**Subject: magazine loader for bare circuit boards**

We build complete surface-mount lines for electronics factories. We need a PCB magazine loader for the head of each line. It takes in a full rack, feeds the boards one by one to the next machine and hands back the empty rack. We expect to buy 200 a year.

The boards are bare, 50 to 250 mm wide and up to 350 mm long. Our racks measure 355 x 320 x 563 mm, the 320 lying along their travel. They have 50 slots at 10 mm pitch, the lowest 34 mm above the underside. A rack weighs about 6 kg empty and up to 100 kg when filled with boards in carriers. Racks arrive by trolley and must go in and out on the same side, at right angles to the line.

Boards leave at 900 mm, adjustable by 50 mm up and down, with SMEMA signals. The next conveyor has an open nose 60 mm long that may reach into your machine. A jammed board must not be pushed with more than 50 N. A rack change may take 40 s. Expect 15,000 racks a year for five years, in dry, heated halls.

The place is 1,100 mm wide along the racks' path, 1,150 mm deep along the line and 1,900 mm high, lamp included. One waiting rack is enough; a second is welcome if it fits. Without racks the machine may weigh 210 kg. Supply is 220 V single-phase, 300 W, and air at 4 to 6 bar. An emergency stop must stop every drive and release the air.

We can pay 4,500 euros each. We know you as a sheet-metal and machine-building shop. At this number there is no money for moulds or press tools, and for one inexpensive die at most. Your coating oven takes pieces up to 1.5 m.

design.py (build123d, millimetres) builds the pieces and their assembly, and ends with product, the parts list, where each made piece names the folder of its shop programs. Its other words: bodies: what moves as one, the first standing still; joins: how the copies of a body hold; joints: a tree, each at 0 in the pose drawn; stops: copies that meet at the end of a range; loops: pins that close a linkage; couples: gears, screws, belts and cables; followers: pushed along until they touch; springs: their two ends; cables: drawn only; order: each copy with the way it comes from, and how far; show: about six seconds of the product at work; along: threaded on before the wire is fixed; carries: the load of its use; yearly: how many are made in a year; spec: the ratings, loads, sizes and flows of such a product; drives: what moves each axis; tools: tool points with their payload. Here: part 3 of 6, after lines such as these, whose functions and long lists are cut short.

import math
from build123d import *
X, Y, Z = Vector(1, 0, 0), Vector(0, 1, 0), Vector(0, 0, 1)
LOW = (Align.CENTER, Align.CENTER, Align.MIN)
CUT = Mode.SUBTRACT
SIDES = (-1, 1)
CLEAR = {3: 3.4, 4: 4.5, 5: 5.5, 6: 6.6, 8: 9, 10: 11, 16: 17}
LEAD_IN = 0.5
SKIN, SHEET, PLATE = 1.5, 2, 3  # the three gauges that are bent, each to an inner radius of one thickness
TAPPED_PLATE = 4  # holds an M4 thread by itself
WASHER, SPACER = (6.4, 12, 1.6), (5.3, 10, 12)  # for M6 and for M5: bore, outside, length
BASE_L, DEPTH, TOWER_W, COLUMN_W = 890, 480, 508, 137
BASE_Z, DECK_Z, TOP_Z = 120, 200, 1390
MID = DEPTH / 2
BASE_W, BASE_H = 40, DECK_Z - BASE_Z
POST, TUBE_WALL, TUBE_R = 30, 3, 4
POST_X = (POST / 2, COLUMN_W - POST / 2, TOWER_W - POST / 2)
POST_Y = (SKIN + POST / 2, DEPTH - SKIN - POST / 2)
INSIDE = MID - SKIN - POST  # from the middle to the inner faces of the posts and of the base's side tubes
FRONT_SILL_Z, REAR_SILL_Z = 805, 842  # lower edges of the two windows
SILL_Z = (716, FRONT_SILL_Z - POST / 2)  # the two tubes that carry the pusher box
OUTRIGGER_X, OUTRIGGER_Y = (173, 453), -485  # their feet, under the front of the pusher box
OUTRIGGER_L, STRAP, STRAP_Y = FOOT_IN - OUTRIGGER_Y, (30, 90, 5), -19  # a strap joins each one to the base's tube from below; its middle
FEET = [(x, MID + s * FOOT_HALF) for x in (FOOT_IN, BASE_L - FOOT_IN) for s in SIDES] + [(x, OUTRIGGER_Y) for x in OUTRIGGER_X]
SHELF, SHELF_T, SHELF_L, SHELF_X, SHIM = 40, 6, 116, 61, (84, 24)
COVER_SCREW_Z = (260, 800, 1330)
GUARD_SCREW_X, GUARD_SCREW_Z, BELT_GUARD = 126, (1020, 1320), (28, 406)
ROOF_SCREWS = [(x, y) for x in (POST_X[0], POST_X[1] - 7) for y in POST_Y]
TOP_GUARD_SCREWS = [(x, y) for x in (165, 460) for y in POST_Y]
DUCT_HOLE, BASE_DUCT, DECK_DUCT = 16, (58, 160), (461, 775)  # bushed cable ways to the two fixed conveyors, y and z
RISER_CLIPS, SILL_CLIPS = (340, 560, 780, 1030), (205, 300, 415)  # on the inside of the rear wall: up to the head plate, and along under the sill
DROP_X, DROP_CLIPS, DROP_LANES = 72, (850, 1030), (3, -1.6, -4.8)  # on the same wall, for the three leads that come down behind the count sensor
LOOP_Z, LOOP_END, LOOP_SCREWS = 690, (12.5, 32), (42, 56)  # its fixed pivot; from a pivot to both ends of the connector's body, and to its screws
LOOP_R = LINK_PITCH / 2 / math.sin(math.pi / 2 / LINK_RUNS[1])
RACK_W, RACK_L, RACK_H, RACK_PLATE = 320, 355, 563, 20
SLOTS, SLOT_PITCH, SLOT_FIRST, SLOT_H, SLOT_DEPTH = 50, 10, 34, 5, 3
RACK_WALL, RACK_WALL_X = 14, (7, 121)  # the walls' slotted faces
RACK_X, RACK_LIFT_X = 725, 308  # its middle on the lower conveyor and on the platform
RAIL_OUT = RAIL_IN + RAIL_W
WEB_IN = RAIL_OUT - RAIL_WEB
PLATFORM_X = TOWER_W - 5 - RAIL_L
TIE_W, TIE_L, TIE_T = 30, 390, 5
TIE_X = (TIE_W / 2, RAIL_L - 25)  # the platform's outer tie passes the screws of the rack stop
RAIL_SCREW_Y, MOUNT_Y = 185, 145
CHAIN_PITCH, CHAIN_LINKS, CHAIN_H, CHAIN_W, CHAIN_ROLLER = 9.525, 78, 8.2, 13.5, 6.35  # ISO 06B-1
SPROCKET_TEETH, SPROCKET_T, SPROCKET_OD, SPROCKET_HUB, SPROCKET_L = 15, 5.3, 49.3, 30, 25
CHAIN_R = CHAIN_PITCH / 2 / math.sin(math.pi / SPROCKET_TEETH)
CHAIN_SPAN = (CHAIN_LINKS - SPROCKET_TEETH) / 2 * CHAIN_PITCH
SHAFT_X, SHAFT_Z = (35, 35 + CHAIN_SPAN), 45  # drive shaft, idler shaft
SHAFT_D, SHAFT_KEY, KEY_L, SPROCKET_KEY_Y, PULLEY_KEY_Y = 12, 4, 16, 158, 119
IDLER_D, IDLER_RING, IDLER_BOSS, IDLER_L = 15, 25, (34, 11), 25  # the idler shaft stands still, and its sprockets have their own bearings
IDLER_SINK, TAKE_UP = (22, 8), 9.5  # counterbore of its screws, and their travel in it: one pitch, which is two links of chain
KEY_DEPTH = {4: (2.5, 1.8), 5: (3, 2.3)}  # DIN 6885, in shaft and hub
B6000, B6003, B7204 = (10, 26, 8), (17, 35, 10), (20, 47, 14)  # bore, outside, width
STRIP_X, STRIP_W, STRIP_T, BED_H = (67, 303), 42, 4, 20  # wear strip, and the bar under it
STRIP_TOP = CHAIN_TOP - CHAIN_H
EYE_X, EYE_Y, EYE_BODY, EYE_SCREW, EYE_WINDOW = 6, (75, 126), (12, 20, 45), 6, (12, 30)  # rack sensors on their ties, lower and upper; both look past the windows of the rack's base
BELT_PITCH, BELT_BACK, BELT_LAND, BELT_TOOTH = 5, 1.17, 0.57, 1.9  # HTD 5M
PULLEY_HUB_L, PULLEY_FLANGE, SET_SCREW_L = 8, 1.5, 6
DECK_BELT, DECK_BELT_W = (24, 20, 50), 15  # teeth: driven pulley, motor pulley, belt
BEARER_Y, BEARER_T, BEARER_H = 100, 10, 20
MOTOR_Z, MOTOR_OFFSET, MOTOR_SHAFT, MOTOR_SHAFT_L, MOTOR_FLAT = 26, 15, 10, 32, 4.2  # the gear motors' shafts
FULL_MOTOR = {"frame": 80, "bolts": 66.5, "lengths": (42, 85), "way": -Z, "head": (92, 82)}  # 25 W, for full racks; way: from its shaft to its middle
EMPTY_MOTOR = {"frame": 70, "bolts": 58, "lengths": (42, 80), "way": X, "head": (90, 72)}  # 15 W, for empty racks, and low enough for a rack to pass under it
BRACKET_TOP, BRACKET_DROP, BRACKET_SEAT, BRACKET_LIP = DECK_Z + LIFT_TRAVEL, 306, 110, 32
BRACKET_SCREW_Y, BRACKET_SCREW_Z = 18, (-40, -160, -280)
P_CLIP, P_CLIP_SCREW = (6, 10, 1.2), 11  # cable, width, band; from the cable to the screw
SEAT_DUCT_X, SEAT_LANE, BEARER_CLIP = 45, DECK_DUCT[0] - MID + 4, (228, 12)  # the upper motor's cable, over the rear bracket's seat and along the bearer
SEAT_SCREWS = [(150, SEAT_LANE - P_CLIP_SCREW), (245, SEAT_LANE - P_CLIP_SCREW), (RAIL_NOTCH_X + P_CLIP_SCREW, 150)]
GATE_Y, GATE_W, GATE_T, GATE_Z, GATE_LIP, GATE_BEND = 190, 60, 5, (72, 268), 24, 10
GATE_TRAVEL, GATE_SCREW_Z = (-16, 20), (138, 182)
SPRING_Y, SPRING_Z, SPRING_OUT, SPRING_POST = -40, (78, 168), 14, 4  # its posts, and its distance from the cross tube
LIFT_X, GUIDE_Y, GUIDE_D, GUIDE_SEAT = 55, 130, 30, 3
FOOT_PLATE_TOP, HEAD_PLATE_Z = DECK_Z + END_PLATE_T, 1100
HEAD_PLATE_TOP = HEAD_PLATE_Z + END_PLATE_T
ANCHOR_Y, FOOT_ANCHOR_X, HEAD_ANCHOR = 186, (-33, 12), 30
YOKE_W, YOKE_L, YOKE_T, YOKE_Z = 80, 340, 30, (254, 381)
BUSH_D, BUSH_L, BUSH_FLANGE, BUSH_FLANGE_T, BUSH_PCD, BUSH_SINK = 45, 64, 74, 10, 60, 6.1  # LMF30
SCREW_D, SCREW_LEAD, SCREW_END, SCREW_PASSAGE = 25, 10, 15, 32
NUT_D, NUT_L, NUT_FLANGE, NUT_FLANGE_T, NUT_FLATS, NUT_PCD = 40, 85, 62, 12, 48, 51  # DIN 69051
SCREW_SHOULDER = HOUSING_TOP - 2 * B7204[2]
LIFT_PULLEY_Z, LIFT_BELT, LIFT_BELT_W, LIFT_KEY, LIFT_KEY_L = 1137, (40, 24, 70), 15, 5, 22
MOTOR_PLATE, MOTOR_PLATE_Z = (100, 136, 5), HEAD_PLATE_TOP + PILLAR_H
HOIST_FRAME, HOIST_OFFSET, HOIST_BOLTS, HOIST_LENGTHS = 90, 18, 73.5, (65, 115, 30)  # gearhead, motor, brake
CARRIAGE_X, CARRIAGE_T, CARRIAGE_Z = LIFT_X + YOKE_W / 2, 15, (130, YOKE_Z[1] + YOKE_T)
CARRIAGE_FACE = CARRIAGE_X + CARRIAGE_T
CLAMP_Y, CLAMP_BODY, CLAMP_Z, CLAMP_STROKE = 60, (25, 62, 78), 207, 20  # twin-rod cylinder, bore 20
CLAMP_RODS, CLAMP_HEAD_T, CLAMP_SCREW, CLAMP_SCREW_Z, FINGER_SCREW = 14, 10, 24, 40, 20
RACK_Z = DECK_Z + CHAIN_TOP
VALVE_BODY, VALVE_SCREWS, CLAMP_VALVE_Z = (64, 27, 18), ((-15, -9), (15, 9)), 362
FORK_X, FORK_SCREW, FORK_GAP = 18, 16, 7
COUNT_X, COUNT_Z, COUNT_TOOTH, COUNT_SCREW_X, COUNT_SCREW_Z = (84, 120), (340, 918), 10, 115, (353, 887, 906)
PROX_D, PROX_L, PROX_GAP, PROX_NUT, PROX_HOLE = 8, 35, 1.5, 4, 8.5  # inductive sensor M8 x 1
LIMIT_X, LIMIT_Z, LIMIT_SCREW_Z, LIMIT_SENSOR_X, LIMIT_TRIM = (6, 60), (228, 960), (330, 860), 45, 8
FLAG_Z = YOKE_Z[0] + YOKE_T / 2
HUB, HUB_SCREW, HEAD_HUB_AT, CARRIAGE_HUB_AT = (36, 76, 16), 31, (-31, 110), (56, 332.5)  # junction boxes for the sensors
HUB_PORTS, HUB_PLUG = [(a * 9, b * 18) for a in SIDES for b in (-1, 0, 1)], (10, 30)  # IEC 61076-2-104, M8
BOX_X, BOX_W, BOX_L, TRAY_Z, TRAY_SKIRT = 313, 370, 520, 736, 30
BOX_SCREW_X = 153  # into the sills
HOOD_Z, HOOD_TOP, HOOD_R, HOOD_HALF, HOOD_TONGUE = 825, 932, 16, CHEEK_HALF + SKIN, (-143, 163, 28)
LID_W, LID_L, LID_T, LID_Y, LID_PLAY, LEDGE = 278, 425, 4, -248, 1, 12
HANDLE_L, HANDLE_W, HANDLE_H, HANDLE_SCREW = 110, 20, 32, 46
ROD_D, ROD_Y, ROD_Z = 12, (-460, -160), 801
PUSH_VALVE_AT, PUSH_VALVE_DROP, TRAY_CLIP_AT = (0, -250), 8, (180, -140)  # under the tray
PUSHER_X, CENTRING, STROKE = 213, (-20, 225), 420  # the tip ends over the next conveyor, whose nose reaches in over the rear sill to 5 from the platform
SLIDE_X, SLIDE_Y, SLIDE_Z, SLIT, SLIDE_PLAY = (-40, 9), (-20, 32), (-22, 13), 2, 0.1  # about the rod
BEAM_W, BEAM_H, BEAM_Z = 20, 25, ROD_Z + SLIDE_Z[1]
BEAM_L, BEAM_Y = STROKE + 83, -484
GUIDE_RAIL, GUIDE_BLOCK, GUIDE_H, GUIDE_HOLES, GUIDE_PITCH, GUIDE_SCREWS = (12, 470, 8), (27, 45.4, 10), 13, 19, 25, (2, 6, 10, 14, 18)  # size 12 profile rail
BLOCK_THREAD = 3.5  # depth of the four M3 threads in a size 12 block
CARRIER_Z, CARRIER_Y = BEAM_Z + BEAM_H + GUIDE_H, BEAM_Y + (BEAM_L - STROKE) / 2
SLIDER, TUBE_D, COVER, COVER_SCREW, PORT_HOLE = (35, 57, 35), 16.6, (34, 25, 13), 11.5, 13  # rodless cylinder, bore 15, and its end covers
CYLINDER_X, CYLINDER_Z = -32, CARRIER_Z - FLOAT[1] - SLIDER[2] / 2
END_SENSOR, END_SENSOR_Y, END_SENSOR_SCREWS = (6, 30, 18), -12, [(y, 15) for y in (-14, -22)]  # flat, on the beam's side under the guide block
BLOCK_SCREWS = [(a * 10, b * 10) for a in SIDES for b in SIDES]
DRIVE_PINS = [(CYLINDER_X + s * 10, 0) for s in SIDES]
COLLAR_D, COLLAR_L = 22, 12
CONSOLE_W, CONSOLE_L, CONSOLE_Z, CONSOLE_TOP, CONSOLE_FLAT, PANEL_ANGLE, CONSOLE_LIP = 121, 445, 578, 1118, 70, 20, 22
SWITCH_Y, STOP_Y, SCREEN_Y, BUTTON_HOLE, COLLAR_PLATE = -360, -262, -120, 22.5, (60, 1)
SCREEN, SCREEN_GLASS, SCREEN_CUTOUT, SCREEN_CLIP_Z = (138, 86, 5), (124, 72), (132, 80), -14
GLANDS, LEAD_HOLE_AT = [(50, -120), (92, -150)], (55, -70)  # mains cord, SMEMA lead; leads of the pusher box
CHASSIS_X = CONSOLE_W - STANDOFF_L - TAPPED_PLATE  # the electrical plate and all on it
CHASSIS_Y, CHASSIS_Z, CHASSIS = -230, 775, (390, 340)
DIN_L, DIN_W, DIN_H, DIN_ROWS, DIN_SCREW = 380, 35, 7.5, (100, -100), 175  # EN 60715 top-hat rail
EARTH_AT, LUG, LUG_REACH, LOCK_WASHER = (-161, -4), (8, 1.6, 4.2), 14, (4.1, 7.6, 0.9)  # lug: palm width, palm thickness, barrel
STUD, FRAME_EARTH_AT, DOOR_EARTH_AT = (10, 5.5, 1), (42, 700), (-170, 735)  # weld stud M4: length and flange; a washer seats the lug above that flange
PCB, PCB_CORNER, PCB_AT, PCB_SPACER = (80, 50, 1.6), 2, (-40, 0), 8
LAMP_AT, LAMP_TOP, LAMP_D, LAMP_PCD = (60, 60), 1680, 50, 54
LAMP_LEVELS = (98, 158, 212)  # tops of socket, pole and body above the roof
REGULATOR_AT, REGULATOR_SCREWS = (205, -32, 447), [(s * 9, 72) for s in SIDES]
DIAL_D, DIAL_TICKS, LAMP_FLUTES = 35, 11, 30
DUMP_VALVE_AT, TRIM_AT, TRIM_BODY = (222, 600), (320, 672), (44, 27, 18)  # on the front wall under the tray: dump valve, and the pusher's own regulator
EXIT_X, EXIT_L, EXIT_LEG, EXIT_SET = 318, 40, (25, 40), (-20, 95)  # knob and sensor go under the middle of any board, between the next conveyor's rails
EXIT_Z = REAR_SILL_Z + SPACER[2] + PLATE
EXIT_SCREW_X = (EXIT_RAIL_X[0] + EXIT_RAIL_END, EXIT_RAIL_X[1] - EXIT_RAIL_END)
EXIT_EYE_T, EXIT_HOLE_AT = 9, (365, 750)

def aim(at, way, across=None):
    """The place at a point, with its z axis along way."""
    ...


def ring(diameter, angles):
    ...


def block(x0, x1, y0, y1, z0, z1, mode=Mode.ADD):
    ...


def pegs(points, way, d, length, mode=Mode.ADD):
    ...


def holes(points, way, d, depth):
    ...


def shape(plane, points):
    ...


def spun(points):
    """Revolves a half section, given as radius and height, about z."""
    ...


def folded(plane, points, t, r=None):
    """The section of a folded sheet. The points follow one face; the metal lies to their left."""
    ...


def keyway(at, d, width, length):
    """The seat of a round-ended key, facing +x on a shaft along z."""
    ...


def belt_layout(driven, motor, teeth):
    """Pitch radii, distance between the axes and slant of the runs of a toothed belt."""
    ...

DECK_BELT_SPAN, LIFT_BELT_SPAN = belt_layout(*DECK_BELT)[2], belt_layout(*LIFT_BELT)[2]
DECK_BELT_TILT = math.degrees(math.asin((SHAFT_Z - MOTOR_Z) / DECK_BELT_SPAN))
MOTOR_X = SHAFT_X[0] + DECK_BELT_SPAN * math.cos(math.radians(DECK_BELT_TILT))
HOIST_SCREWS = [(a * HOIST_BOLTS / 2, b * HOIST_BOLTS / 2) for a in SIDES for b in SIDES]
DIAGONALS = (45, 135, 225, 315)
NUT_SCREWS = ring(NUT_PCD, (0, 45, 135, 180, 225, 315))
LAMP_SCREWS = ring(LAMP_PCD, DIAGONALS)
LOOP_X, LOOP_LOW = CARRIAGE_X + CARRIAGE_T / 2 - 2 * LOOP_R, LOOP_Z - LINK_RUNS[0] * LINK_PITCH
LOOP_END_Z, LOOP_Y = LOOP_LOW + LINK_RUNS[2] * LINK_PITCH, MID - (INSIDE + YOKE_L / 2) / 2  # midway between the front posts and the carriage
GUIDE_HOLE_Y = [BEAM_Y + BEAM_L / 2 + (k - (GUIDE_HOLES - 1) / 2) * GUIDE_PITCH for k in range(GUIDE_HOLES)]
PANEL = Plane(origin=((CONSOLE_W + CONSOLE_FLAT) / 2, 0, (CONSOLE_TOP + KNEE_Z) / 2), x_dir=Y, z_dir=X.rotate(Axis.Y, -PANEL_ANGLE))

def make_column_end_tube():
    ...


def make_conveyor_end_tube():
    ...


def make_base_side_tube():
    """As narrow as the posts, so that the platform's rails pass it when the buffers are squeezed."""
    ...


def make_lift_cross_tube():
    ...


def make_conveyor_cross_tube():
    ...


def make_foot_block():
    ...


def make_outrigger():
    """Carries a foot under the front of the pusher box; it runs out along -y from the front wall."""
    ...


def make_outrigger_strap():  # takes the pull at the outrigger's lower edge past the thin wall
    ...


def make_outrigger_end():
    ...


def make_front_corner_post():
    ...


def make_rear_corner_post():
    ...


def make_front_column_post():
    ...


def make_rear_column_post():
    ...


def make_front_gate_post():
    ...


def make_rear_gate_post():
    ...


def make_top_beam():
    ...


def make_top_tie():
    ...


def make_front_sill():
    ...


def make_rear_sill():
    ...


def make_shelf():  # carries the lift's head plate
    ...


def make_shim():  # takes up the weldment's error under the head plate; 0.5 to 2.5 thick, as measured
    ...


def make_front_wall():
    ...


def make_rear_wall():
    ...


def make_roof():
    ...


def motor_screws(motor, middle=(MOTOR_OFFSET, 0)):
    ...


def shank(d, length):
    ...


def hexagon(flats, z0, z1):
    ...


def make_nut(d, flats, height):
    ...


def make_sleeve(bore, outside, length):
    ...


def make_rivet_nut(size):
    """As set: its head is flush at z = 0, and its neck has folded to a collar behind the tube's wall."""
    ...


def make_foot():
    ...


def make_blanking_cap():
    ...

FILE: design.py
# ================================================================ bought: drive parts
def chain_places():
    """The middle of each link, clockwise from the top of the drive sprocket."""
    run, wrap, step = CHAIN_SPAN / CHAIN_PITCH, SPROCKET_TEETH / 2, 360 / SPROCKET_TEETH
    pins = []
    for k in range(CHAIN_LINKS):
        far, s = divmod(k, run + wrap)
        pin = Vector(s * CHAIN_PITCH, CHAIN_R) if s < run else X * CHAIN_SPAN + (Y * CHAIN_R).rotate(Axis.Z, (run - s) * step)
        pins.append(X * CHAIN_SPAN - pin if far else pin)
    return [aim((p + q) / 2, Z, q - p) for p, q in zip(pins, pins[1:] + pins[:1])]


def chain_link(inside, outside, pin, pin_length):
    with BuildPart() as link:
        with BuildSketch(Plane.XY.offset(inside / 2), Plane.XY.offset(-outside / 2)):
            SlotCenterToCenter(CHAIN_PITCH, CHAIN_H)
        extrude(amount=(outside - inside) / 2)
        pegs([(s * CHAIN_PITCH / 2, 0, -pin_length / 2) for s in SIDES], Z, pin, pin_length)
    return link.part


def make_chain():
    inner, outer = chain_link(5.72, 8.53, CHAIN_ROLLER, 5.72), chain_link(8.63, 10.73, 3.28, CHAIN_W)
    with BuildPart() as chain:
        with Locations(*chain_places()[::2]):
            add(inner)
        with Locations(*chain_places()[1::2]):
            add(outer)
    return chain.part


def hub_bore(bore, key, z0, z1, screw_z):
    holes([(0, 0, z0)], Z, bore, z1 - z0)
    if key:
        block(0, bore / 2 + KEY_DEPTH[key][1], -key / 2, key / 2, z0, z1, CUT)
    holes([(0, 0, screw_z)], X, 5, 20)


def sprocket_teeth():
    with BuildSketch(Plane.XY.offset(-SPROCKET_T / 2), mode=Mode.PRIVATE) as teeth:
        Circle(SPROCKET_OD / 2)
        with PolarLocations(CHAIN_R, SPROCKET_TEETH):
            Circle(CHAIN_ROLLER / 2 + 0.05, mode=CUT)
            Polygon((-1.3, -2.9), (3, -4.9), (3, 4.9), (-1.3, 2.9), align=None, mode=CUT)
    extrude(teeth.sketch, amount=SPROCKET_T)


def make_sprocket():
    face = SPROCKET_T / 2
    with BuildPart() as sprocket:
        sprocket_teeth()
        pegs([(0, 0, face)], Z, SPROCKET_HUB, SPROCKET_L - SPROCKET_T)
        hub_bore(SHAFT_D, SHAFT_KEY, -face, SPROCKET_L - face, SPROCKET_L / 2)
    return sprocket.part


def make_idler_sprocket():
    d, width = IDLER_BOSS
    with BuildPart() as sprocket:
        sprocket_teeth()
        pegs([(0, 0, -width / 2)], Z, d, width)
        holes([(0, 0, -width / 2)], Z, IDLER_RING + 0.1, width)
    return sprocket.part


def make_idler_hub():
    """The long inner ring of an idler's bearing, with the hole for the set screw that holds it on the shaft."""
    start = -IDLER_BOSS[1] / 2
    with BuildPart() as hub:
        pegs([(0, 0, start)], Z, IDLER_RING, IDLER_L)
        hub_bore(IDLER_D, 0, start, start + IDLER_L, SPROCKET_L / 2)
    return hub.part


def pulley_length(belt_width):
    return PULLEY_HUB_L + 2 * PULLEY_FLANGE + belt_width + 2


def belt_middle(belt_width):
    return (PULLEY_HUB_L + pulley_length(belt_width)) / 2


def make_pulley(teeth, belt_width, bore, key):
    r, length = teeth * BELT_PITCH / (2 * math.pi) - BELT_LAND, pulley_length(belt_width)
    with BuildPart() as pulley:
        with BuildSketch(Plane.XY.offset(PULLEY_HUB_L)):
            Circle(r)
            with PolarLocations(r, teeth):
                Polygon((-2.2, -1.1), (0.2, -1.75), (0.2, 1.75), (-2.2, 1.1), align=None, mode=CUT)
        extrude(amount=length - PULLEY_HUB_L)
        pegs([(0, 0, PULLEY_HUB_L), (0, 0, length - PULLEY_FLANGE)], Z, 2 * r + 5, PULLEY_FLANGE)
        pegs([(0, 0, 0)], Z, bore + 15, PULLEY_HUB_L)
        hub_bore(bore, key, 0, length, PULLEY_HUB_L / 2)
    return pulley.part


def belt_phase(counts, angle):
    """With a tooth at that angle on the driven pulley: how far along the first tooth lies, and a tooth's angle on the motor pulley."""
    r1, r2, span, slant = belt_layout(*counts)
    start = -r1 * (math.radians(angle - 90) + slant) % BELT_PITCH
    return start, 90 - math.degrees(slant + (start - span * math.cos(slant)) % BELT_PITCH / r2)


def make_belt(counts, width, angle):
    r1, r2, span, slant = belt_layout(*counts)
    run, wrap = span * math.cos(slant), r2 * (math.pi - 2 * slant)

    def point(s, h):
        s %= counts[2] * BELT_PITCH
        if s < run:
            centre, r, turn, along = 0, r1, slant, s
        elif s < run + wrap:
            centre, r, turn, along = span, r2, slant + (s - run) / r2, 0
        elif s < 2 * run + wrap:
            centre, r, turn, along = span, r2, math.pi - slant, s - run - wrap
        else:
            centre, r, turn, along = 0, r1, math.pi - slant + (s - 2 * run - wrap) / r1, 0
        return centre + (r + h) * math.sin(turn) + along * math.cos(turn), (r + h) * math.cos(turn) - along * math.sin(turn)

    tooth = ((-1.5, 0), (-0.8, BELT_TOOTH), (0.8, BELT_TOOTH), (1.5, 0))
    start = belt_phase(counts, angle)[0]
    inside = [point(start + k * BELT_PITCH + s, 0.03 - BELT_LAND - depth) for k in range(counts[2]) for s, depth in tooth]
    corners = [point(s, BELT_BACK) for s in (0, run, run + wrap, 2 * run + wrap)]
    with BuildPart() as belt:
        with BuildSketch():
            with BuildLine():
                Line(*corners[:2])
                ThreePointArc(corners[1], (span + r2 + BELT_BACK, 0), corners[2])
                Line(*corners[2:])
                ThreePointArc(corners[3], (-r1 - BELT_BACK, 0), corners[0])
            make_face()
            add(shape(Plane.XY, inside[::-1]), mode=CUT)
        extrude(amount=width / 2, both=True)
    return belt.part


def gear_motor(frame, offset, lengths, screws, thread, shaft):
    """Square gearhead and round motor below z = 0; the output shaft stands on the origin."""
    with BuildPart() as motor:
        with BuildSketch():
            with Locations((offset, 0)):
                RectangleRounded(frame, frame, 4)
        extrude(amount=-lengths[0] - 12)
        pegs([(offset, 0, -lengths[0])], -Z, frame - 1, lengths[1])
        if lengths[2:]:
            pegs([(offset, 0, -lengths[0] - lengths[1])], -Z, frame - 14, lengths[2])  # power-off brake
        pegs([(0, 0, 0)], Z, shaft + 14, 0.8)
        holes([(0, 0, 1)], -Z, shaft + 0.1, 26)
        holes([(x, y, 0) for x, y in screws], -Z, thread, 14)
    return motor.part


def make_conveyor_motor(motor):
    return gear_motor(motor["frame"], MOTOR_OFFSET, motor["lengths"], motor_screws(motor), 5, MOTOR_SHAFT)


def make_conveyor_motor_shaft():
    with BuildPart() as shaft:
        pegs([(0, 0, -25)], Z, MOTOR_SHAFT, 25 + MOTOR_SHAFT_L)
        block(MOTOR_FLAT, MOTOR_SHAFT, -5, 5, 7, MOTOR_SHAFT_L, CUT)
    return shaft.part


def make_lift_motor():
    return gear_motor(HOIST_FRAME, HOIST_OFFSET, HOIST_LENGTHS, [(HOIST_OFFSET + x, y) for x, y in HOIST_SCREWS], 6, SCREW_END)


def make_lift_motor_shaft():
    with BuildPart() as shaft:
        pegs([(0, 0, -25)], Z, SCREW_END, 25 + 38)
        keyway(24, SCREW_END, LIFT_KEY, LIFT_KEY_L)
    return shaft.part


def make_ball_screw():
    """Drawn to its heights above the floor."""
    low, top, r = FOOT_PLATE_TOP, LIFT_PULLEY_Z + pulley_length(LIFT_BELT_W), B6003[0] / 2
    groove = low - B6003[2]
    with BuildPart() as screw:
        spun([(0, groove - 3), (r - LEAD_IN, groove - 3), (r, groove - 2.5), (r, groove - 1.1), (8.1, groove - 1.1), (8.1, groove), (r, groove), (r, low),
              (11, low), (SCREW_D / 2, low + 1.5), (SCREW_D / 2, SCREW_SHOULDER), (B7204[0] / 2, SCREW_SHOULDER), (B7204[0] / 2, LIFT_PULLEY_Z),
              (SCREW_END / 2, LIFT_PULLEY_Z), (SCREW_END / 2, top - LEAD_IN), (SCREW_END / 2 - LEAD_IN, top), (0, top)])
        keyway(LIFT_PULLEY_Z + 13, SCREW_END, LIFT_KEY, LIFT_KEY_L)
    return screw.part


def make_ball_nut():
    with BuildPart() as nut:
        pegs([(0, 0, 0)], -Z, NUT_FLANGE, NUT_FLANGE_T)
        block(-NUT_FLANGE, NUT_FLANGE, -NUT_FLATS / 2, NUT_FLATS / 2, -NUT_FLANGE_T, 0, Mode.INTERSECT)
        pegs([(0, 0, 0)], Z, NUT_D, NUT_L - NUT_FLANGE_T)
        holes([(x, y, 0) for x, y in NUT_SCREWS], -Z, CLEAR[6], NUT_FLANGE_T)
        holes([(0, 0, -NUT_FLANGE_T)], Z, SCREW_D, NUT_L)
    return nut.part


def make_ball_bush():
    bolts = [(x, y, -BUSH_FLANGE_T) for x, y in ring(BUSH_PCD, DIAGONALS)]
    with BuildPart() as bush:
        pegs([(0, 0, 0)], -Z, BUSH_FLANGE, BUSH_FLANGE_T)
        pegs([(0, 0, 0)], Z, BUSH_D, BUSH_L - BUSH_FLANGE_T)
        holes([(0, 0, -BUSH_FLANGE_T)], Z, GUIDE_D + 0.04, BUSH_L)
        holes(bolts, Z, CLEAR[6], BUSH_FLANGE_T)
        holes(bolts, Z, 11, BUSH_SINK)
    return bush.part


def make_profile_rail():
    w, length, h = GUIDE_RAIL
    with BuildPart() as rail:
        block(-w / 2, w / 2, BEAM_Y + (BEAM_L - length) / 2, BEAM_Y + (BEAM_L + length) / 2, 0, h)
        for s in SIDES:
            block(s * (w / 2 - 1), s * w, BEAM_Y, BEAM_Y + BEAM_L, 4.5, 6.5, CUT)  # raceways
        holes([(0, y, h) for y in GUIDE_HOLE_Y], -Z, 3.5, h)
        holes([(0, y, h) for y in GUIDE_HOLE_Y], -Z, 6, 4.5)
    return rail.part


def make_guide_block():
    """Its top lies on z = 0."""
    w, length, h = GUIDE_BLOCK
    with BuildPart() as carriage:
        block(-w / 2, w / 2, -length / 2, length / 2, -h, 0)
        block(-6.05, 6.05, -length / 2, length / 2, -h, GUIDE_RAIL[2] - GUIDE_H + 0.05, CUT)
        for s in SIDES:
            block(s * 5.05, s * 7, -length / 2, length / 2, 4.55 - GUIDE_H, 6.45 - GUIDE_H)  # rows of balls
        holes([(x, y, 0) for x, y in BLOCK_SCREWS], -Z, 3, BLOCK_THREAD)
    return carriage.part


def make_stop_collar():  # DIN 705 A
    with BuildPart() as collar:
        add(make_sleeve(ROD_D, COLLAR_D, COLLAR_L))
        holes([(0, 0, COLLAR_L / 2)], X, 5, COLLAR_D / 2)
    return collar.part


def make_knob():
    with BuildPart() as knob:
        spun(shank(6, 35) + [(3, 0), (6, 0), (6, 8), (12.5, 10), (12.5, 18), (10, 20), (0, 20)])
        holes([(x, y, 8) for x, y in ring(29, range(0, 360, 45))], Z, 6, 12)
    return knob.part


def make_exit_knob():
    with BuildPart() as knob:
        spun(shank(5, 16) + [(2.5, 0), (15, 0), (14, 7), (7, 14), (6.5, 21), (12, 27), (12.5, 32), (0, 32)])
    return knob.part


def make_handle():
    with BuildPart() as handle:
        with BuildSketch(Plane.YZ):
            RectangleRounded(HANDLE_L, 2 * HANDLE_H, 10)
            RectangleRounded(HANDLE_L - 36, 2 * HANDLE_H - 18, 6, mode=CUT)
            Rectangle(HANDLE_L, HANDLE_H, align=(Align.CENTER, Align.MAX), mode=CUT)
        extrude(amount=HANDLE_W / 2, both=True)
        fillet([e for e in handle.edges().filter_by(Axis.X, reverse=True) if e.center().Z > 1], 2)
        holes([(0, s * HANDLE_SCREW, 0) for s in SIDES], Z, 5, 12)
    return handle.part


def make_cable_clip():
    with BuildPart() as clip:
        block(0, 2, -10, 10, -10, 10)
        block(0, 12, -4, 4, -9, 9)
        block(2, 10, -4, 4, -7, 7, CUT)
    return clip.part


# ================================================================ bought: air parts
def make_clamp_cylinder():
    t, w, h = CLAMP_BODY
    with BuildPart() as body:
        block(0, t, -w / 2, w / 2, 0, h)
        holes([(t / 2, s * CLAMP_RODS, h) for s in SIDES], -Z, 10.1, h - 20)
        holes([(0, s * CLAMP_SCREW, CLAMP_SCREW_Z) for s in SIDES], X, CLEAR[4], t)
        pegs([(t, 0, z) for z in (18, 55)], X, 9, 11)  # elbows
    return body.part


def make_clamp_rods():
    """The head's underside lies on z = 0."""
    t, w, h = CLAMP_BODY
    with BuildPart() as rods:
        block(1, t - 1, 1 - w / 2, w / 2 - 1, 0, CLAMP_HEAD_T)
        pegs([(t / 2, s * CLAMP_RODS, 0) for s in SIDES], -Z, 10, h - 20)
        holes([(t / 2, s * FINGER_SCREW, CLAMP_HEAD_T) for s in SIDES], -Z, 5, CLAMP_HEAD_T)
    return rods.part


def cylinder_threads():
    """Mouth, way, size and depth of the two ports, and of the four threads that hold the cylinder."""
    ports = [((0, 0, 0), Y, 5, 6), ((0, BEAM_L - COVER[2] / 2, COVER[1] / 2), -Z, 5, 6)]
    return ports + [((s * COVER_SCREW, y, 0), way, 4, 10) for y, way in ((0, Y), (BEAM_L, -Y)) for s in SIDES]


def make_pusher_cylinder():
    """Along y, from the face of its near end cover."""
    w, h, length = COVER
    with BuildPart() as tube:
        pegs([(0, 0, 0)], Y, TUBE_D, BEAM_L)
        for y in (0, BEAM_L - length):
            block(-w / 2, w / 2, y, y + length, -h / 2, h / 2)
        for mouth, way, size, depth in cylinder_threads():
            holes([mouth], way, size, depth)
    return tube.part


def make_pusher_slider():
    with BuildPart() as slider:
        Box(*SLIDER)
        holes([(0, -SLIDER[1] / 2, 0)], Y, TUBE_D + 0.1, SLIDER[1])
        holes([(x - CYLINDER_X, y, SLIDER[2] / 2) for x, y in DRIVE_PINS], -Z, 4, 9)
    return slider.part


def make_elbow(thread, body, length, branch):
    """A push-in elbow or throttle; the tube leaves along +x."""
    with BuildPart() as elbow:
        pegs([(0, 0, 0)], -Z, thread, 0.7 * thread)
        pegs([(0, 0, 0)], Z, body, length)
        pegs([(0, 0, length - body / 2)], X, 0.8 * body, branch)
    return elbow.part


def valve(lower, upper):
    """With fittings and silencers at those places on its two long sides."""
    length, w, t = VALVE_BODY
    with BuildPart() as body:
        Box(length, w, t, align=LOW)
        block(length / 2, length / 2 + 36, -12, 12, 0.5, t + 3)  # coil
        pegs([(x, -w / 2, t / 2) for x in lower], -Y, 10, 10)
        pegs([(x, w / 2, t / 2) for x in upper], Y, 10, 10)
        holes([(x, y, 0) for x, y in VALVE_SCREWS], Z, CLEAR[3], t)
    return body.part


def make_valve():  # two outlets; the supply between two silencers
    return valve((-8, 8), (-14, 0, 14))


def make_dump_valve():  # a twin outlet; the supply and the silencer that it vents by
    return valve((-8, 8), (0, -14))


def make_pusher_regulator():
    length, w, t = TRIM_BODY
    with BuildPart() as body:
        Box(length, w, t, align=LOW)
        pegs([(-length / 2 - 10, 0, t / 2)], X, 12, length + 20)  # fittings
        pegs([(0, w / 2, t / 2)], Y, 15, 12)  # sealed cap over its setting screw
        holes([(x, y, 0) for x, y in VALVE_SCREWS], Z, CLEAR[3], t)
    return body.part


def make_regulator_body():  # G1/4 ports on the x axis
    with BuildPart() as body:
        with BuildSketch(Plane.XY.offset(-24)):
            RectangleRounded(40, 40, 8)
        extrude(amount=38)
        spun([(0, 14), (15, 14), (15, 27), (13, 27), (13, 32), (15, 34), (15, 60), (13, 62), (0, 62)])  # bonnet and knob
        pegs([(0, -20, -12)], -Y, 42, 20)  # gauge case
        holes([(0, -40, -12)], Y, DIAL_D, 2)
        holes([(0, 0, -24)], Z, 28, 7)  # thread of the bowl
        for s in SIDES:
            holes([(s * 20, 0, 0)], X * -s, 13.16, 11)
    return body.part


def make_regulator_bowl():
    with BuildPart() as bowl:
        spun([(0, -70), (9, -70), (12.5, -61), (12.5, -18), (14, -18), (14, -24), (15, -24), (15, -62), (10, -72), (4.5, -74), (4.5, -84), (2.5, -90), (0, -90)])
    return bowl.part


def make_regulator_bracket():
    reach = -REGULATOR_AT[1]
    with BuildPart() as bracket:
        extrude(folded(Plane.YZ, [(0, 14), (reach, 14), (reach, 80)], SHEET), amount=16, both=True)
        pegs([(0, 0, 14)], Z, 38, SHEET)
        holes([(0, 0, 14)], Z, 30, SHEET)
        holes([(x, reach, z) for x, z in REGULATOR_SCREWS], -Y, CLEAR[4], SHEET)
    return bracket.part


def make_dial():
    with BuildPart() as dial:
        Cylinder(DIAL_D / 2, 1, align=LOW)
        with Locations((0, 0, 1)), PolarLocations(DIAL_D / 2 - 4, DIAL_TICKS, start_angle=-45, angular_range=270, endpoint=True):
            Box(4, 0.8, 0.6, mode=CUT)
        holes([(0, 0, 0)], Z, 2, 1)
    return dial.part


def make_needle():
    with BuildPart() as needle:
        extrude(shape(Plane.XY, [(-4, -1), (DIAL_D / 2 - 5, -0.3), (DIAL_D / 2 - 5, 0.3), (-4, 1)]), amount=0.6, dir=Z)
        pegs([(0, 0, 0)], Z, 5, 0.8)
        pegs([(0, 0, 0)], -Z, 2, 1)
    return needle.part


# ================================================================ bought: electrics
def make_box(length, width, height):
    with BuildPart() as case:
        Box(length, width, height, align=LOW)
    return case.part


def make_proximity_sensor():
    """Its sensing face lies on z = 0."""
    with BuildPart() as sensor:
        pegs([(0, 0, 0)], -Z, PROX_D, PROX_L)
    return sensor.part


def make_end_sensor():
    """Its back lies on the beam's side, and its sensing face looks up; z counts from the beam's underside."""
    t, length, h = END_SENSOR
    top = CARRIER_Z - GUIDE_BLOCK[2] - PROX_GAP - BEAM_Z
    with BuildPart() as sensor:
        block(0, t, END_SENSOR_Y - length / 2, END_SENSOR_Y + length / 2, top - h, top)
        holes([(0, y, z) for y, z in END_SENSOR_SCREWS], X, CLEAR[3], t)
    return sensor.part


def make_rack_sensor():
    with BuildPart() as sensor:
        Box(*EYE_BODY, align=LOW)
        holes([(0, s * EYE_SCREW, 0) for s in SIDES], Z, 3, 7)
        holes([(0, s * 4.5, EYE_BODY[2]) for s in SIDES], -Z, 7, 1)  # lenses
    return sensor.part


def make_exit_sensor():
    with BuildPart() as sensor:
        block(-10, 10, 0, EXIT_EYE_T, -5, 27)
        holes([(s * 6, 0, 0) for s in SIDES], Y, CLEAR[3], EXIT_EYE_T)
        holes([(s * 4.5, EXIT_EYE_T / 2, 27) for s in SIDES], -Z, 7, 1)  # lenses
    return sensor.part


def make_fork_sensor():
    gap = INSIDE - SHEET / 2 - YOKE_L / 2 - 2 * PLATE
    with BuildPart() as sensor:
        block(-6, 6, 0, 2, -FORK_SCREW - 4, FORK_SCREW + 4)
        block(-6, 6, 0, gap + 9, -5, 5)
        block(0, 19, gap - 9, gap + 9, -3, 3)
        block(6, 19, gap - FORK_GAP / 2, gap + FORK_GAP / 2, -3, 3, CUT)
        holes([(0, 0, s * FORK_SCREW) for s in SIDES], Y, CLEAR[3], 2)
    return sensor.part


def make_sensor_hub():
    with BuildPart() as hub:
        with BuildSketch():
            RectangleRounded(*HUB[:2], 3)
        extrude(amount=HUB[2])
        holes([(0, s * HUB_SCREW, 0) for s in SIDES], Z, CLEAR[4], HUB[2])
        holes([(0, s * HUB_SCREW, 3) for s in SIDES], Z, 8, HUB[2])
        holes([(x, y, HUB[2]) for x, y in HUB_PORTS], -Z, 8, 7)
    return hub.part


def make_sensor_plug():
    r, length = HUB_PLUG[0] / 2, HUB_PLUG[1]
    with BuildPart() as plug:
        spun([(0, -5), (4, -5), (4, 0), (r, 0), (r, 10), (4, 10), (4, length - 8), (2.5, length), (0, length)])
    return plug.part


def make_din_rail():
    with BuildPart() as rail:
        half = [(DIN_W / 2, DIN_H), (12.5, DIN_H), (12.5, 1)], [(13.5, 0), (13.5, DIN_H - 1), (DIN_W / 2, DIN_H - 1)]
        section = half[0] + [(-y, z) for y, z in half[0][::-1] + half[1][::-1]] + half[1]
        extrude(shape(Plane.YZ, section), amount=DIN_L / 2, both=True)
        holes([(s * DIN_SCREW, 0, 0) for s in SIDES], Z, CLEAR[4], 1)
    return rail.part

def make_din_unit(width, height, depth, poles):
    """A case with its clip for the top-hat rail, a raised front and two rows of screw terminals."""
    shoulder = 0.7 * depth
    with BuildPart() as unit:
        block(-width / 2, width / 2, -height / 2, height / 2, 4, shoulder)
        block(-width / 2, width / 2, -height / 4, height / 4, shoulder, depth)
        block(-width / 2, width / 2, -DIN_W / 2, DIN_W / 2, DIN_H - 1, DIN_H, CUT)
        block(-width / 2, width / 2, 0.6 - DIN_W / 2, DIN_W / 2 - 0.6, 4, DIN_H, CUT)
        holes([((k + 0.5) * width / poles - width / 2, s * 0.38 * height, shoulder) for k in range(poles) for s in SIDES], -Z, 4.5, 3)
    return unit.part


def make_capacitor():
    with BuildPart() as capacitor:
        block(-14, 14, -19, 19, 0, 30)
        block(-5, 5, 19, 29, 0, 2)
        holes([(0, 24, 0)], Z, CLEAR[4], 2)
    return capacitor.part


def make_board_spacer():
    with BuildPart() as spacer:
        hexagon(5.5, 0, PCB_SPACER)
        pegs([(0, 0, 0)], -Z, 3, 6)
        holes([(0, 0, PCB_SPACER)], -Z, 3, 6)
    return spacer.part


def make_stop_collar_plate():
    """The yellow ground of the stop button, with a neck that shrouds its stem."""
    r, t = COLLAR_PLATE[0] / 2, COLLAR_PLATE[1]
    with BuildPart() as collar:
        spun([(BUTTON_HOLE / 2, 0), (r, 0), (r, t), (18, t), (16, t + 3), (16, t + 11), (14.7, t + 11), (14.7, t), (BUTTON_HOLE / 2, t)])
    return collar.part


def make_stop_button():
    with BuildPart() as button:
        spun([(0, -16), (11, -16), (11, 0), (14.5, 0), (14.5, 14), (20, 17), (20, 25), (17, 29), (0, 30)])
    return button.part


def make_switch_bezel():
    with BuildPart() as bezel:
        spun([(0, -16), (11, -16), (11, 0), (15, 0), (15, 13), (13, 15), (11.6, 15), (11.6, 11), (0, 11)])
    return bezel.part


def make_switch_cap():
    with BuildPart() as cap:
        spun([(0, 11), (11.5, 11), (11.5, 15), (10.5, 16), (0, 16)])
    return cap.part


def make_earth_lug():
    """The wire leaves along -y."""
    palm, t, barrel = LUG
    with BuildPart() as lug:
        Cylinder(palm / 2, t, align=LOW)
        block(-barrel / 2, barrel / 2, 0, -LUG_REACH / 2 - 1, 0, t)
        pegs([(0, -LUG_REACH / 2, barrel / 2 + 0.1)], -Y, barrel, LUG_REACH / 2)
        holes([(0, 0, 0)], Z, 4.3, t)
    return lug.part


def make_contact_block():
    """The ring nut of a 22 mm control, with its contacts behind it."""
    with BuildPart() as contacts:
        pegs([(0, 0, 0)], Z, 30, 16)
        block(-15, 15, -19, 19, 16, 44)
        holes([(0, 0, 0)], Z, 22, 15)
    return contacts.part


def make_screen_case():
    with BuildPart() as case:
        with BuildSketch():
            RectangleRounded(*SCREEN[:2], 4)
        extrude(amount=SCREEN[2])
        chamfer(case.edges().group_by(Axis.Z)[-1], 1)
        with BuildSketch():
            RectangleRounded(SCREEN_CUTOUT[0] - 1, SCREEN_CUTOUT[1] - 1, 2)
        extrude(amount=-30)
        with Locations((0, 0, SCREEN[2] - 1.5)):
            Box(*SCREEN_GLASS, 1.5, align=LOW, mode=CUT)
        for s in SIDES:
            block(s * (SCREEN_CUTOUT[0] / 2 - 3.5), s * SCREEN_CUTOUT[0] / 2, -5, 5, SCREEN_CLIP_Z, SCREEN_CLIP_Z + 5, CUT)  # for the clips
    return case.part


def make_screen_clip():
    """Hooks into the screen's case; its screw bears on the back of the panel."""
    with BuildPart() as clip:
        block(-3.5, 10, -5, 5, 0, 5)
        holes([(5, 0, 0)], Z, 4, 5)
    return clip.part


def make_lamp_foot():
    with BuildPart() as foot:
        spun([(0, 0), (35, 0), (35, 5), (32, 8), (17, 9), (13, 14), (11, 30), (12, 68), (12, LAMP_LEVELS[0]), (0, LAMP_LEVELS[0])])
        with BuildSketch(Plane.YZ):  # the knuckle that it folds about
            with Locations((0, 49)):
                Circle(22)
        extrude(amount=16, both=True)
        for s in SIDES:
            holes([(s * 16, 0, 49)], X * -s, 14, 2)
        holes([(0, 0, 0)], Z, 35, 3)  # the hollow that its lead leaves by
        holes([(x, y, 0) for x, y in LAMP_SCREWS], Z, CLEAR[4], 9)
        holes([(x, y, 4) for x, y in LAMP_SCREWS], Z, 8.5, 6)
    return foot.part


def make_lamp_body():
    low, high, r = LAMP_LEVELS[1], LAMP_LEVELS[2], LAMP_D / 2
    with BuildPart() as body:
        spun([(0, low), (r - 7, low), (r - 3, low + 14), (r - 2, high - 4), (r - 1, high - 4), (r - 1, high), (0, high)])
        pegs([(0, 0, high)], Z, 24, 60)  # the column of lamps
    return body.part


def make_lamp_lens():
    low, high, r = LAMP_LEVELS[2], LAMP_TOP - TOP_Z - SHEET, LAMP_D / 2 - 2
    with BuildPart() as lens:
        spun([(r - 2, low), (r, low), (r, high - 3), (r - 3, high), (0, high), (0, high - 2), (r - 2, high - 4)])
        holes([(x, y, low + 3) for x, y in ring(2 * r + 2, range(0, 360, 360 // LAMP_FLUTES))], Z, 3.4, high - low - 9)  # flutes
    return lens.part


def make_mains_plug():
    with BuildPart() as plug:
        spun([(0, 0), (5, 0), (7, 14), (15, 22), (17, 42), (0, 42)])
        for x, y in ring(18, (90, 210, 330)):
            block(x - 0.75, x + 0.75, y - 3, y + 3, 42, 60)
    return plug.part


def make_line_plug():  # SMEMA, 14 poles
    with BuildPart() as plug:
        spun([(0, 0), (5, 0), (9, 12), (9, 30), (11, 30), (11, 42), (0, 42)])
    return plug.part


# ================================================================ bought: the rack, which the machine only handles
def make_rack_plate():
    with BuildPart() as plate:
        block(-RACK_W / 2, RACK_W / 2, -RACK_L / 2, RACK_L / 2, 0, RACK_PLATE)
        block(18 - RACK_W / 2, RACK_W / 2 - 18, 18 - RACK_L / 2, RACK_L / 2 - 18, 0, RACK_PLATE - 1.5, CUT)
        for s in SIDES:
            block(s * 18, s * 108, -62, 62, 0, RACK_PLATE, CUT)  # windows
        holes([(a * 122, b * 48, 0) for a in SIDES for b in SIDES], Z, 6, RACK_PLATE)
    return plate.part


def make_rack_wall():
    """Its slotted face lies on x = 0 and looks along +x."""
    with BuildPart() as side:
        with BuildSketch(Plane.XZ):
            with Locations((0, RACK_H / 2)):
                Rectangle(RACK_WALL, RACK_H - 2 * RACK_PLATE - 8, align=(Align.MAX, Align.CENTER))
            with Locations(*[(0, SLOT_FIRST + k * SLOT_PITCH + SLOT_H / 2) for k in range(SLOTS)]):
                Rectangle(2 * SLOT_DEPTH, SLOT_H, mode=CUT)
        extrude(amount=RACK_L / 2 - 1, both=True)
    return side.part


def make_rack_wall_frame():
    with BuildPart() as frame:
        block(-RACK_WALL - 10, -RACK_WALL, -150, 150, RACK_PLATE + 4, RACK_H - RACK_PLATE - 4)
        block(-RACK_WALL - 10, -RACK_WALL, -122, 122, RACK_PLATE + 44, RACK_H - RACK_PLATE - 44, CUT)
    return frame.part


# ================================================================ places
LIFT, BOX, PUSHER = Pos(LIFT_X, MID, 0), Pos(BOX_X, 0, TRAY_Z), Pos(PUSHER_X, 0, 0)
CARRIAGE = aim((CARRIAGE_X, MID, 0), X, Y)
DECK_NAMES, FACES = ("lower", "platform", "upper"), ("front", "rear")
DECKS = [Pos(TOWER_W, MID, DECK_Z), Pos(PLATFORM_X, MID, DECK_Z), Pos(TOWER_W, MID, BRACKET_TOP)]
AXLES, IDLERS = [[deck * aim((x, 0, SHAFT_Z), Y, Z) for deck in DECKS] for x in SHAFT_X]
ENDS = (Location(), Rot(180, 0, 0))
PULLEY_Y = BEARER_Y + BEARER_T + 0.5
DECK_ROTOR_FLAT = X.rotate(Axis.Y, DECK_BELT_TILT - belt_phase(DECK_BELT, 90 + DECK_BELT_TILT)[1])
ROTORS = [deck * aim((MOTOR_X, BEARER_Y, MOTOR_Z), Y, DECK_ROTOR_FLAT) for deck in DECKS]
DECK_MOTORS = (FULL_MOTOR, FULL_MOTOR, EMPTY_MOTOR)
MOTORS = [deck * aim((MOTOR_X, BEARER_Y, MOTOR_Z), Y, motor["way"]) for deck, motor in zip(DECKS, DECK_MOTORS)]
BEARERS = [deck * aim((0, BEARER_Y + BEARER_T, 0), -Y, X) for deck in DECKS]
TIE_SCREWS = [(x, s * MOUNT_Y, TIE_T) for s in SIDES for x in TIE_X]
EYES = [deck * Pos(x + EYE_X, y, TIE_T) for deck, x, y in zip(DECKS[::2], TIE_X, EYE_Y)]
STRIPS = [deck * aim((sum(STRIP_X) / 2, s * WEB_IN, STRIP_TOP), Z, X * -s) for deck in DECKS for s in SIDES]
IDLER_SEATS = [idler * end * aim((0, 0, IDLER_SINK[1] - RAIL_OUT), -Z) for idler in IDLERS for end in ENDS]
P_CLIPS = [DECKS[2] * aim(Vector(screw) - way * P_CLIP_SCREW, up, way) for screw, up, way in
           (*zip(SEAT_SCREWS, [Z] * 3, (-Y, -Y, X)), ((BEARER_CLIP[0], BEARER_Y + BEARER_T, BEARER_CLIP[1]), Y, -Z))]
GATE = Pos(TOWER_W, GATE_Y, 0)
GATE_SEATS = [GATE * aim((0, 0, z), -X) for z in GATE_SCREW_Z]
SPRING_ENDS = [Vector(TOWER_W - SPRING_OUT, GATE_Y + SPRING_Y, z - s * SPRING_POST / 2) for z, s in zip(SPRING_Z, SIDES)]
SPINDLE = LIFT * Rot(0, 0, 90)
HOIST_KEY = (-Y).rotate(Axis.Z, belt_phase(LIFT_BELT, 180)[1])
HOIST_FACE = (0, -LIFT_BELT_SPAN, MOTOR_PLATE_Z + MOTOR_PLATE[2])
HOIST_PULLEY = LIFT * aim((0, -LIFT_BELT_SPAN, LIFT_PULLEY_Z), Z, HOIST_KEY)
BUSHES = [LIFT * aim((0, s * GUIDE_Y, z), way, X) for z, way in ((YOKE_Z[0] + YOKE_T, -Z), (YOKE_Z[1], Z)) for s in SIDES]
CLAMPS = [Pos(CARRIAGE_FACE, MID + s * CLAMP_Y, 0) for s in SIDES]
VALVES = [CARRIAGE * Pos(0, CLAMP_VALVE_Z, CARRIAGE_T), BOX * aim((*PUSH_VALVE_AT, -PUSH_VALVE_DROP), -Z, X)]
FORK = LIFT * Pos(FORK_X, YOKE_L / 2 + 2 * PLATE, FLAG_Z)
BEAM_ENDS = ((BEAM_Y, -Y), (BEAM_Y + BEAM_L, Y))
CYLINDER = PUSHER * Pos(CYLINDER_X, BEAM_Y, CYLINDER_Z)
THROTTLES = [CYLINDER * aim(mouth, -way, tube) for (mouth, way, size, depth), tube in zip(cylinder_threads(), (-Z, X))]
DUMP_VALVE, TRIM = [aim((x, 0, z), -Y, -X) for x, z in (DUMP_VALVE_AT, TRIM_AT)]
LID = Pos(BOX_X, LID_Y, HOOD_TOP - SKIN)
CHASSIS_BACK = aim((CHASSIS_X + TAPPED_PLATE, CHASSIS_Y, CHASSIS_Z), -X, -Y)
CHASSIS_FACE = CHASSIS_BACK * Pos(0, 0, TAPPED_PLATE)
STUDS = [aim((FRAME_EARTH_AT[0], SKIN, FRAME_EARTH_AT[1]), Y, X), aim((SKIN, *DOOR_EARTH_AT), X, Y)]
LUGS = [CHASSIS_FACE * Pos(*EARTH_AT, 0)] + [stud * Pos(0, 0, WASHER[2]) for stud in STUDS]
CONTROLS = [Location(PANEL) * Pos(y, 0, 0) for y in (SWITCH_Y, STOP_Y)]
LAMP, REGULATOR, RACK = Pos(*LAMP_AT, TOP_Z + SHEET), Pos(*REGULATOR_AT), Pos(RACK_X, MID, RACK_Z)
EXIT_EYE, EXIT_KNOB = Pos(EXIT_X, DEPTH + 2 * PLATE, EXIT_Z - EXIT_LEG[1] + 12), Pos(EXIT_X, POST_Y[1], EXIT_Z)
RACK_WALLS = [RACK * Pos(RACK_WALL_X[0], 0, 0), RACK * Pos(RACK_WALL_X[1], 0, 0) * Rot(0, 0, 180)]
LOOP, LOOP_TOP = aim((LOOP_X, LOOP_Y, LOOP_Z), -Y, X), aim((LOOP_X + 2 * LOOP_R, LOOP_Y, LOOP_END_Z), -Y, X)
LIMIT_Y = MID + INSIDE - SPACER[2]
HUBS = [aim((CARRIAGE_X, MID - CARRIAGE_HUB_AT[0], CARRIAGE_HUB_AT[1]), -X, -Y), LIFT * Pos(*HEAD_HUB_AT, HEAD_PLATE_TOP)]
PLUGS = [hub * Pos(*HUB_PORTS[k], HUB[2]) for hub, ports in zip(HUBS, ((5, 4, 0), range(6))) for k in ports]
COLLARS = [PUSHER * aim((x + end, y, ROD_Z), X * s, Z) for x, end, y, s in zip(SLIDE_X, CENTRING, ROD_Y, SIDES)]
LINE_PLUG = aim((GLANDS[1][0] - 3, GLANDS[1][1], CONSOLE_Z - 48), (-0.3, 0, -1))
TOUCH = Location(PANEL) * Pos(SCREEN_Y, 0, 0)
SCREEN_CLIPS = [TOUCH * aim((s * SCREEN_CUTOUT[0] / 2, 0, SCREEN_CLIP_Z), Z, X * s) for s in SIDES]
EAR_PLATES = [aim((BOX_X + s * BOX_SCREW_X, -PLATE, SILL_Z[1]), -Y, X * s) for s in SIDES]
TRAY_CLIP = aim((*TRAY_CLIP_AT, TRAY_Z - SHEET), Y, -Z)
REAR_CLIPS = [aim((LIMIT_SENSOR_X, DEPTH - SKIN, z), X, -Y) for z in RISER_CLIPS] + [aim((x, DEPTH - SKIN, DECK_DUCT[1]), Z, -Y) for x in SILL_CLIPS] \
    + [aim((DROP_X, DEPTH - SKIN, z), X, -Y) for z in DROP_CLIPS]
# Each of these is a tube or bracket, a point on its wall, and the way that this wall looks.
BUSHINGS = [(tube, Vector(x + s * w / 2, *duct), X * s) for tube, x, w, duct in (("Conveyor cross tube-1", TOWER_W + BASE_W / 2, BASE_W, BASE_DUCT), ("Rear column post-1", POST_X[1], POST, DECK_DUCT)) for s in SIDES] \
    + [("Rear gate post-1", Vector(TOWER_W - POST, *DECK_DUCT), -X), ("Rear bracket-1", Vector(TOWER_W + SEAT_DUCT_X, DECK_DUCT[0], BRACKET_TOP), Z)]
RIVET_NUTS = {
    4: [(f"{side} column post-1", (GUARD_SCREW_X, MID + s * INSIDE, z), Y * -s) for side, s in zip(("Front", "Rear"), SIDES) for z in GUARD_SCREW_Z]
    + [("Rear column post-1", (COUNT_SCREW_X, MID + INSIDE, z), -Y) for z in COUNT_SCREW_Z] + [("Front corner post-1", (LOOP_X, MID - INSIDE, LOOP_Z + z), Y) for z in LOOP_SCREWS]
    + [("Conveyor cross tube-1", (TOWER_W, GATE_Y + SPRING_Y, SPRING_Z[1]), -X)],
    5: [(f"{side} corner post-1", (0, y, z), -X) for side, y in zip(("Front", "Rear"), POST_Y) for z in COVER_SCREW_Z] + [(f"Top beam-{k % 2 + 1}", (x, y, TOP_Z), Z) for k, (x, y) in enumerate(ROOF_SCREWS + TOP_GUARD_SCREWS)]
    + [("Rear corner post-1", (POST_X[0], MID + INSIDE, z), -Y) for z in LIMIT_SCREW_Z] + [("Rear sill-1", (x, POST_Y[1], REAR_SILL_Z), Z) for x in EXIT_SCREW_X],
    6: [(tube, (LIFT_X + x, MID + s * ANCHOR_Y, DECK_Z), Z) for tube, x in zip(("Column end tube-1", "Lift cross tube-1"), FOOT_ANCHOR_X) for s in SIDES]
    + [(tube, (TOWER_W + x, MID + s * MOUNT_Y, DECK_Z), Z) for tube, x in zip(("Conveyor cross tube-1", "Conveyor end tube-1"), TIE_X) for s in SIDES]
    + [(f"{side} gate post-1", (TOWER_W, MID + s * (MID - BRACKET_SCREW_Y), BRACKET_TOP + z), X) for side, s in zip(("Front", "Rear"), SIDES) for z in BRACKET_SCREW_Z]
    + [(f"Front sill-{k + 1}", (BOX_X + s * BOX_SCREW_X, SKIN, z), -Y) for k, z in enumerate(SILL_Z) for s in SIDES]
    + [("Conveyor cross tube-1", (TOWER_W, GATE_Y, z), -X) for z in GATE_SCREW_Z],
}


def each(places, piece):
    return [place * piece for place in places]


def along(frames, points, way):
    """Places at those points of each frame, with their z axes along way: for screws, the side that the driver comes from."""
    return [frame * aim(p, way) for frame in (frames if isinstance(frames, list) else [frames]) for p in points]


if __name__ == "__main__":
    world, middle = Location(), (BASE_Z + DECK_Z) / 2
    assembly = Compound(children=[
        Pos(BASE_W / 2, MID, middle) * make_column_end_tube(),  # Column end tube-1
        Pos(BASE_L - BASE_W / 2, MID, middle) * Rot(0, 0, 180) * make_conveyor_end_tube(),  # Conveyor end tube-1
        *each([Pos(BASE_W, MID + s * (INSIDE + POST / 2), middle) for s in SIDES], make_base_side_tube()),  # Base side tube
        Pos(1.5 * BASE_W, MID, middle) * make_lift_cross_tube(),  # Lift cross tube-1
        Pos(TOWER_W + BASE_W / 2, MID, middle) * make_conveyor_cross_tube(),  # Conveyor cross tube-1
        *each([Pos(x, y, BASE_Z + TUBE_WALL) for x, y in FEET], make_foot_block()),  # Foot block
        *each([Pos(x, 0, middle) for x in OUTRIGGER_X], make_outrigger()),  # Outrigger
        *each([Pos(x, STRAP_Y, BASE_Z) for x in OUTRIGGER_X], make_outrigger_strap()),  # Outrigger strap
        *each([Pos(x, -OUTRIGGER_L, middle) for x in OUTRIGGER_X], make_outrigger_end()),  # Outrigger end
        Pos(POST_X[0], POST_Y[0], DECK_Z) * make_front_corner_post(),  # Front corner post-1
        Pos(POST_X[0], POST_Y[1], DECK_Z) * make_rear_corner_post(),  # Rear corner post-1
        Pos(POST_X[1], POST_Y[0], DECK_Z) * make_front_column_post(),  # Front column post-1
        Pos(POST_X[1], POST_Y[1], DECK_Z) * make_rear_column_post(),  # Rear column post-1
        Pos(POST_X[2], POST_Y[0], DECK_Z) * make_front_gate_post(),  # Front gate post-1
        Pos(POST_X[2], POST_Y[1], DECK_Z) * make_rear_gate_post(),  # Rear gate post-1
        *each([Pos(0, y, TOP_Z - POST / 2) for y in POST_Y], make_top_beam()),  # Top beam
        Pos(POST_X[1], MID, TOP_Z - POST / 2) * make_top_tie(),  # Top tie-1
        *each([Pos(COLUMN_W, POST_Y[0], z) for z in SILL_Z], make_front_sill()),  # Front sill
        Pos(COLUMN_W, POST_Y[1], REAR_SILL_Z - POST / 2) * make_rear_sill(),  # Rear sill-1
        *each([aim((SHELF_X, MID + s * INSIDE, HEAD_PLATE_Z - SKIN), -Z, X * s) for s in SIDES], make_shelf()),  # Shelf
        *each([Pos(SHELF_X, MID + s * ANCHOR_Y, HEAD_PLATE_Z - SKIN) for s in SIDES], make_shim()),  # Shim
        *each([aim(point, way) for tube, point, way in RIVET_NUTS[4]], make_rivet_nut(4)),  # M4 rivet nut
        *each([aim(point, way) for tube, point, way in RIVET_NUTS[5]], make_rivet_nut(5)),  # M5 rivet nut
        *each([aim(point, way) for tube, point, way in RIVET_NUTS[6]], make_rivet_nut(6)),  # M6 rivet nut
        world * make_front_wall(),  # Front wall-1
        Pos(0, DEPTH - SKIN, 0) * make_rear_wall(),  # Rear wall-1
        *each([Pos(x, y, 0) for x, y in FEET], make_foot()),  # Foot
        *each([Pos(x, y, BASE_Z - 8) for x, y in FEET], make_nut(16, 24, 8)),  # Foot nut
        *each([Pos(x, y, DECK_Z) for x, y in FEET[2:]], make_blanking_cap()),  # Blanking cap
        Pos(0, 0, TOP_Z) * make_roof(),  # Roof-1
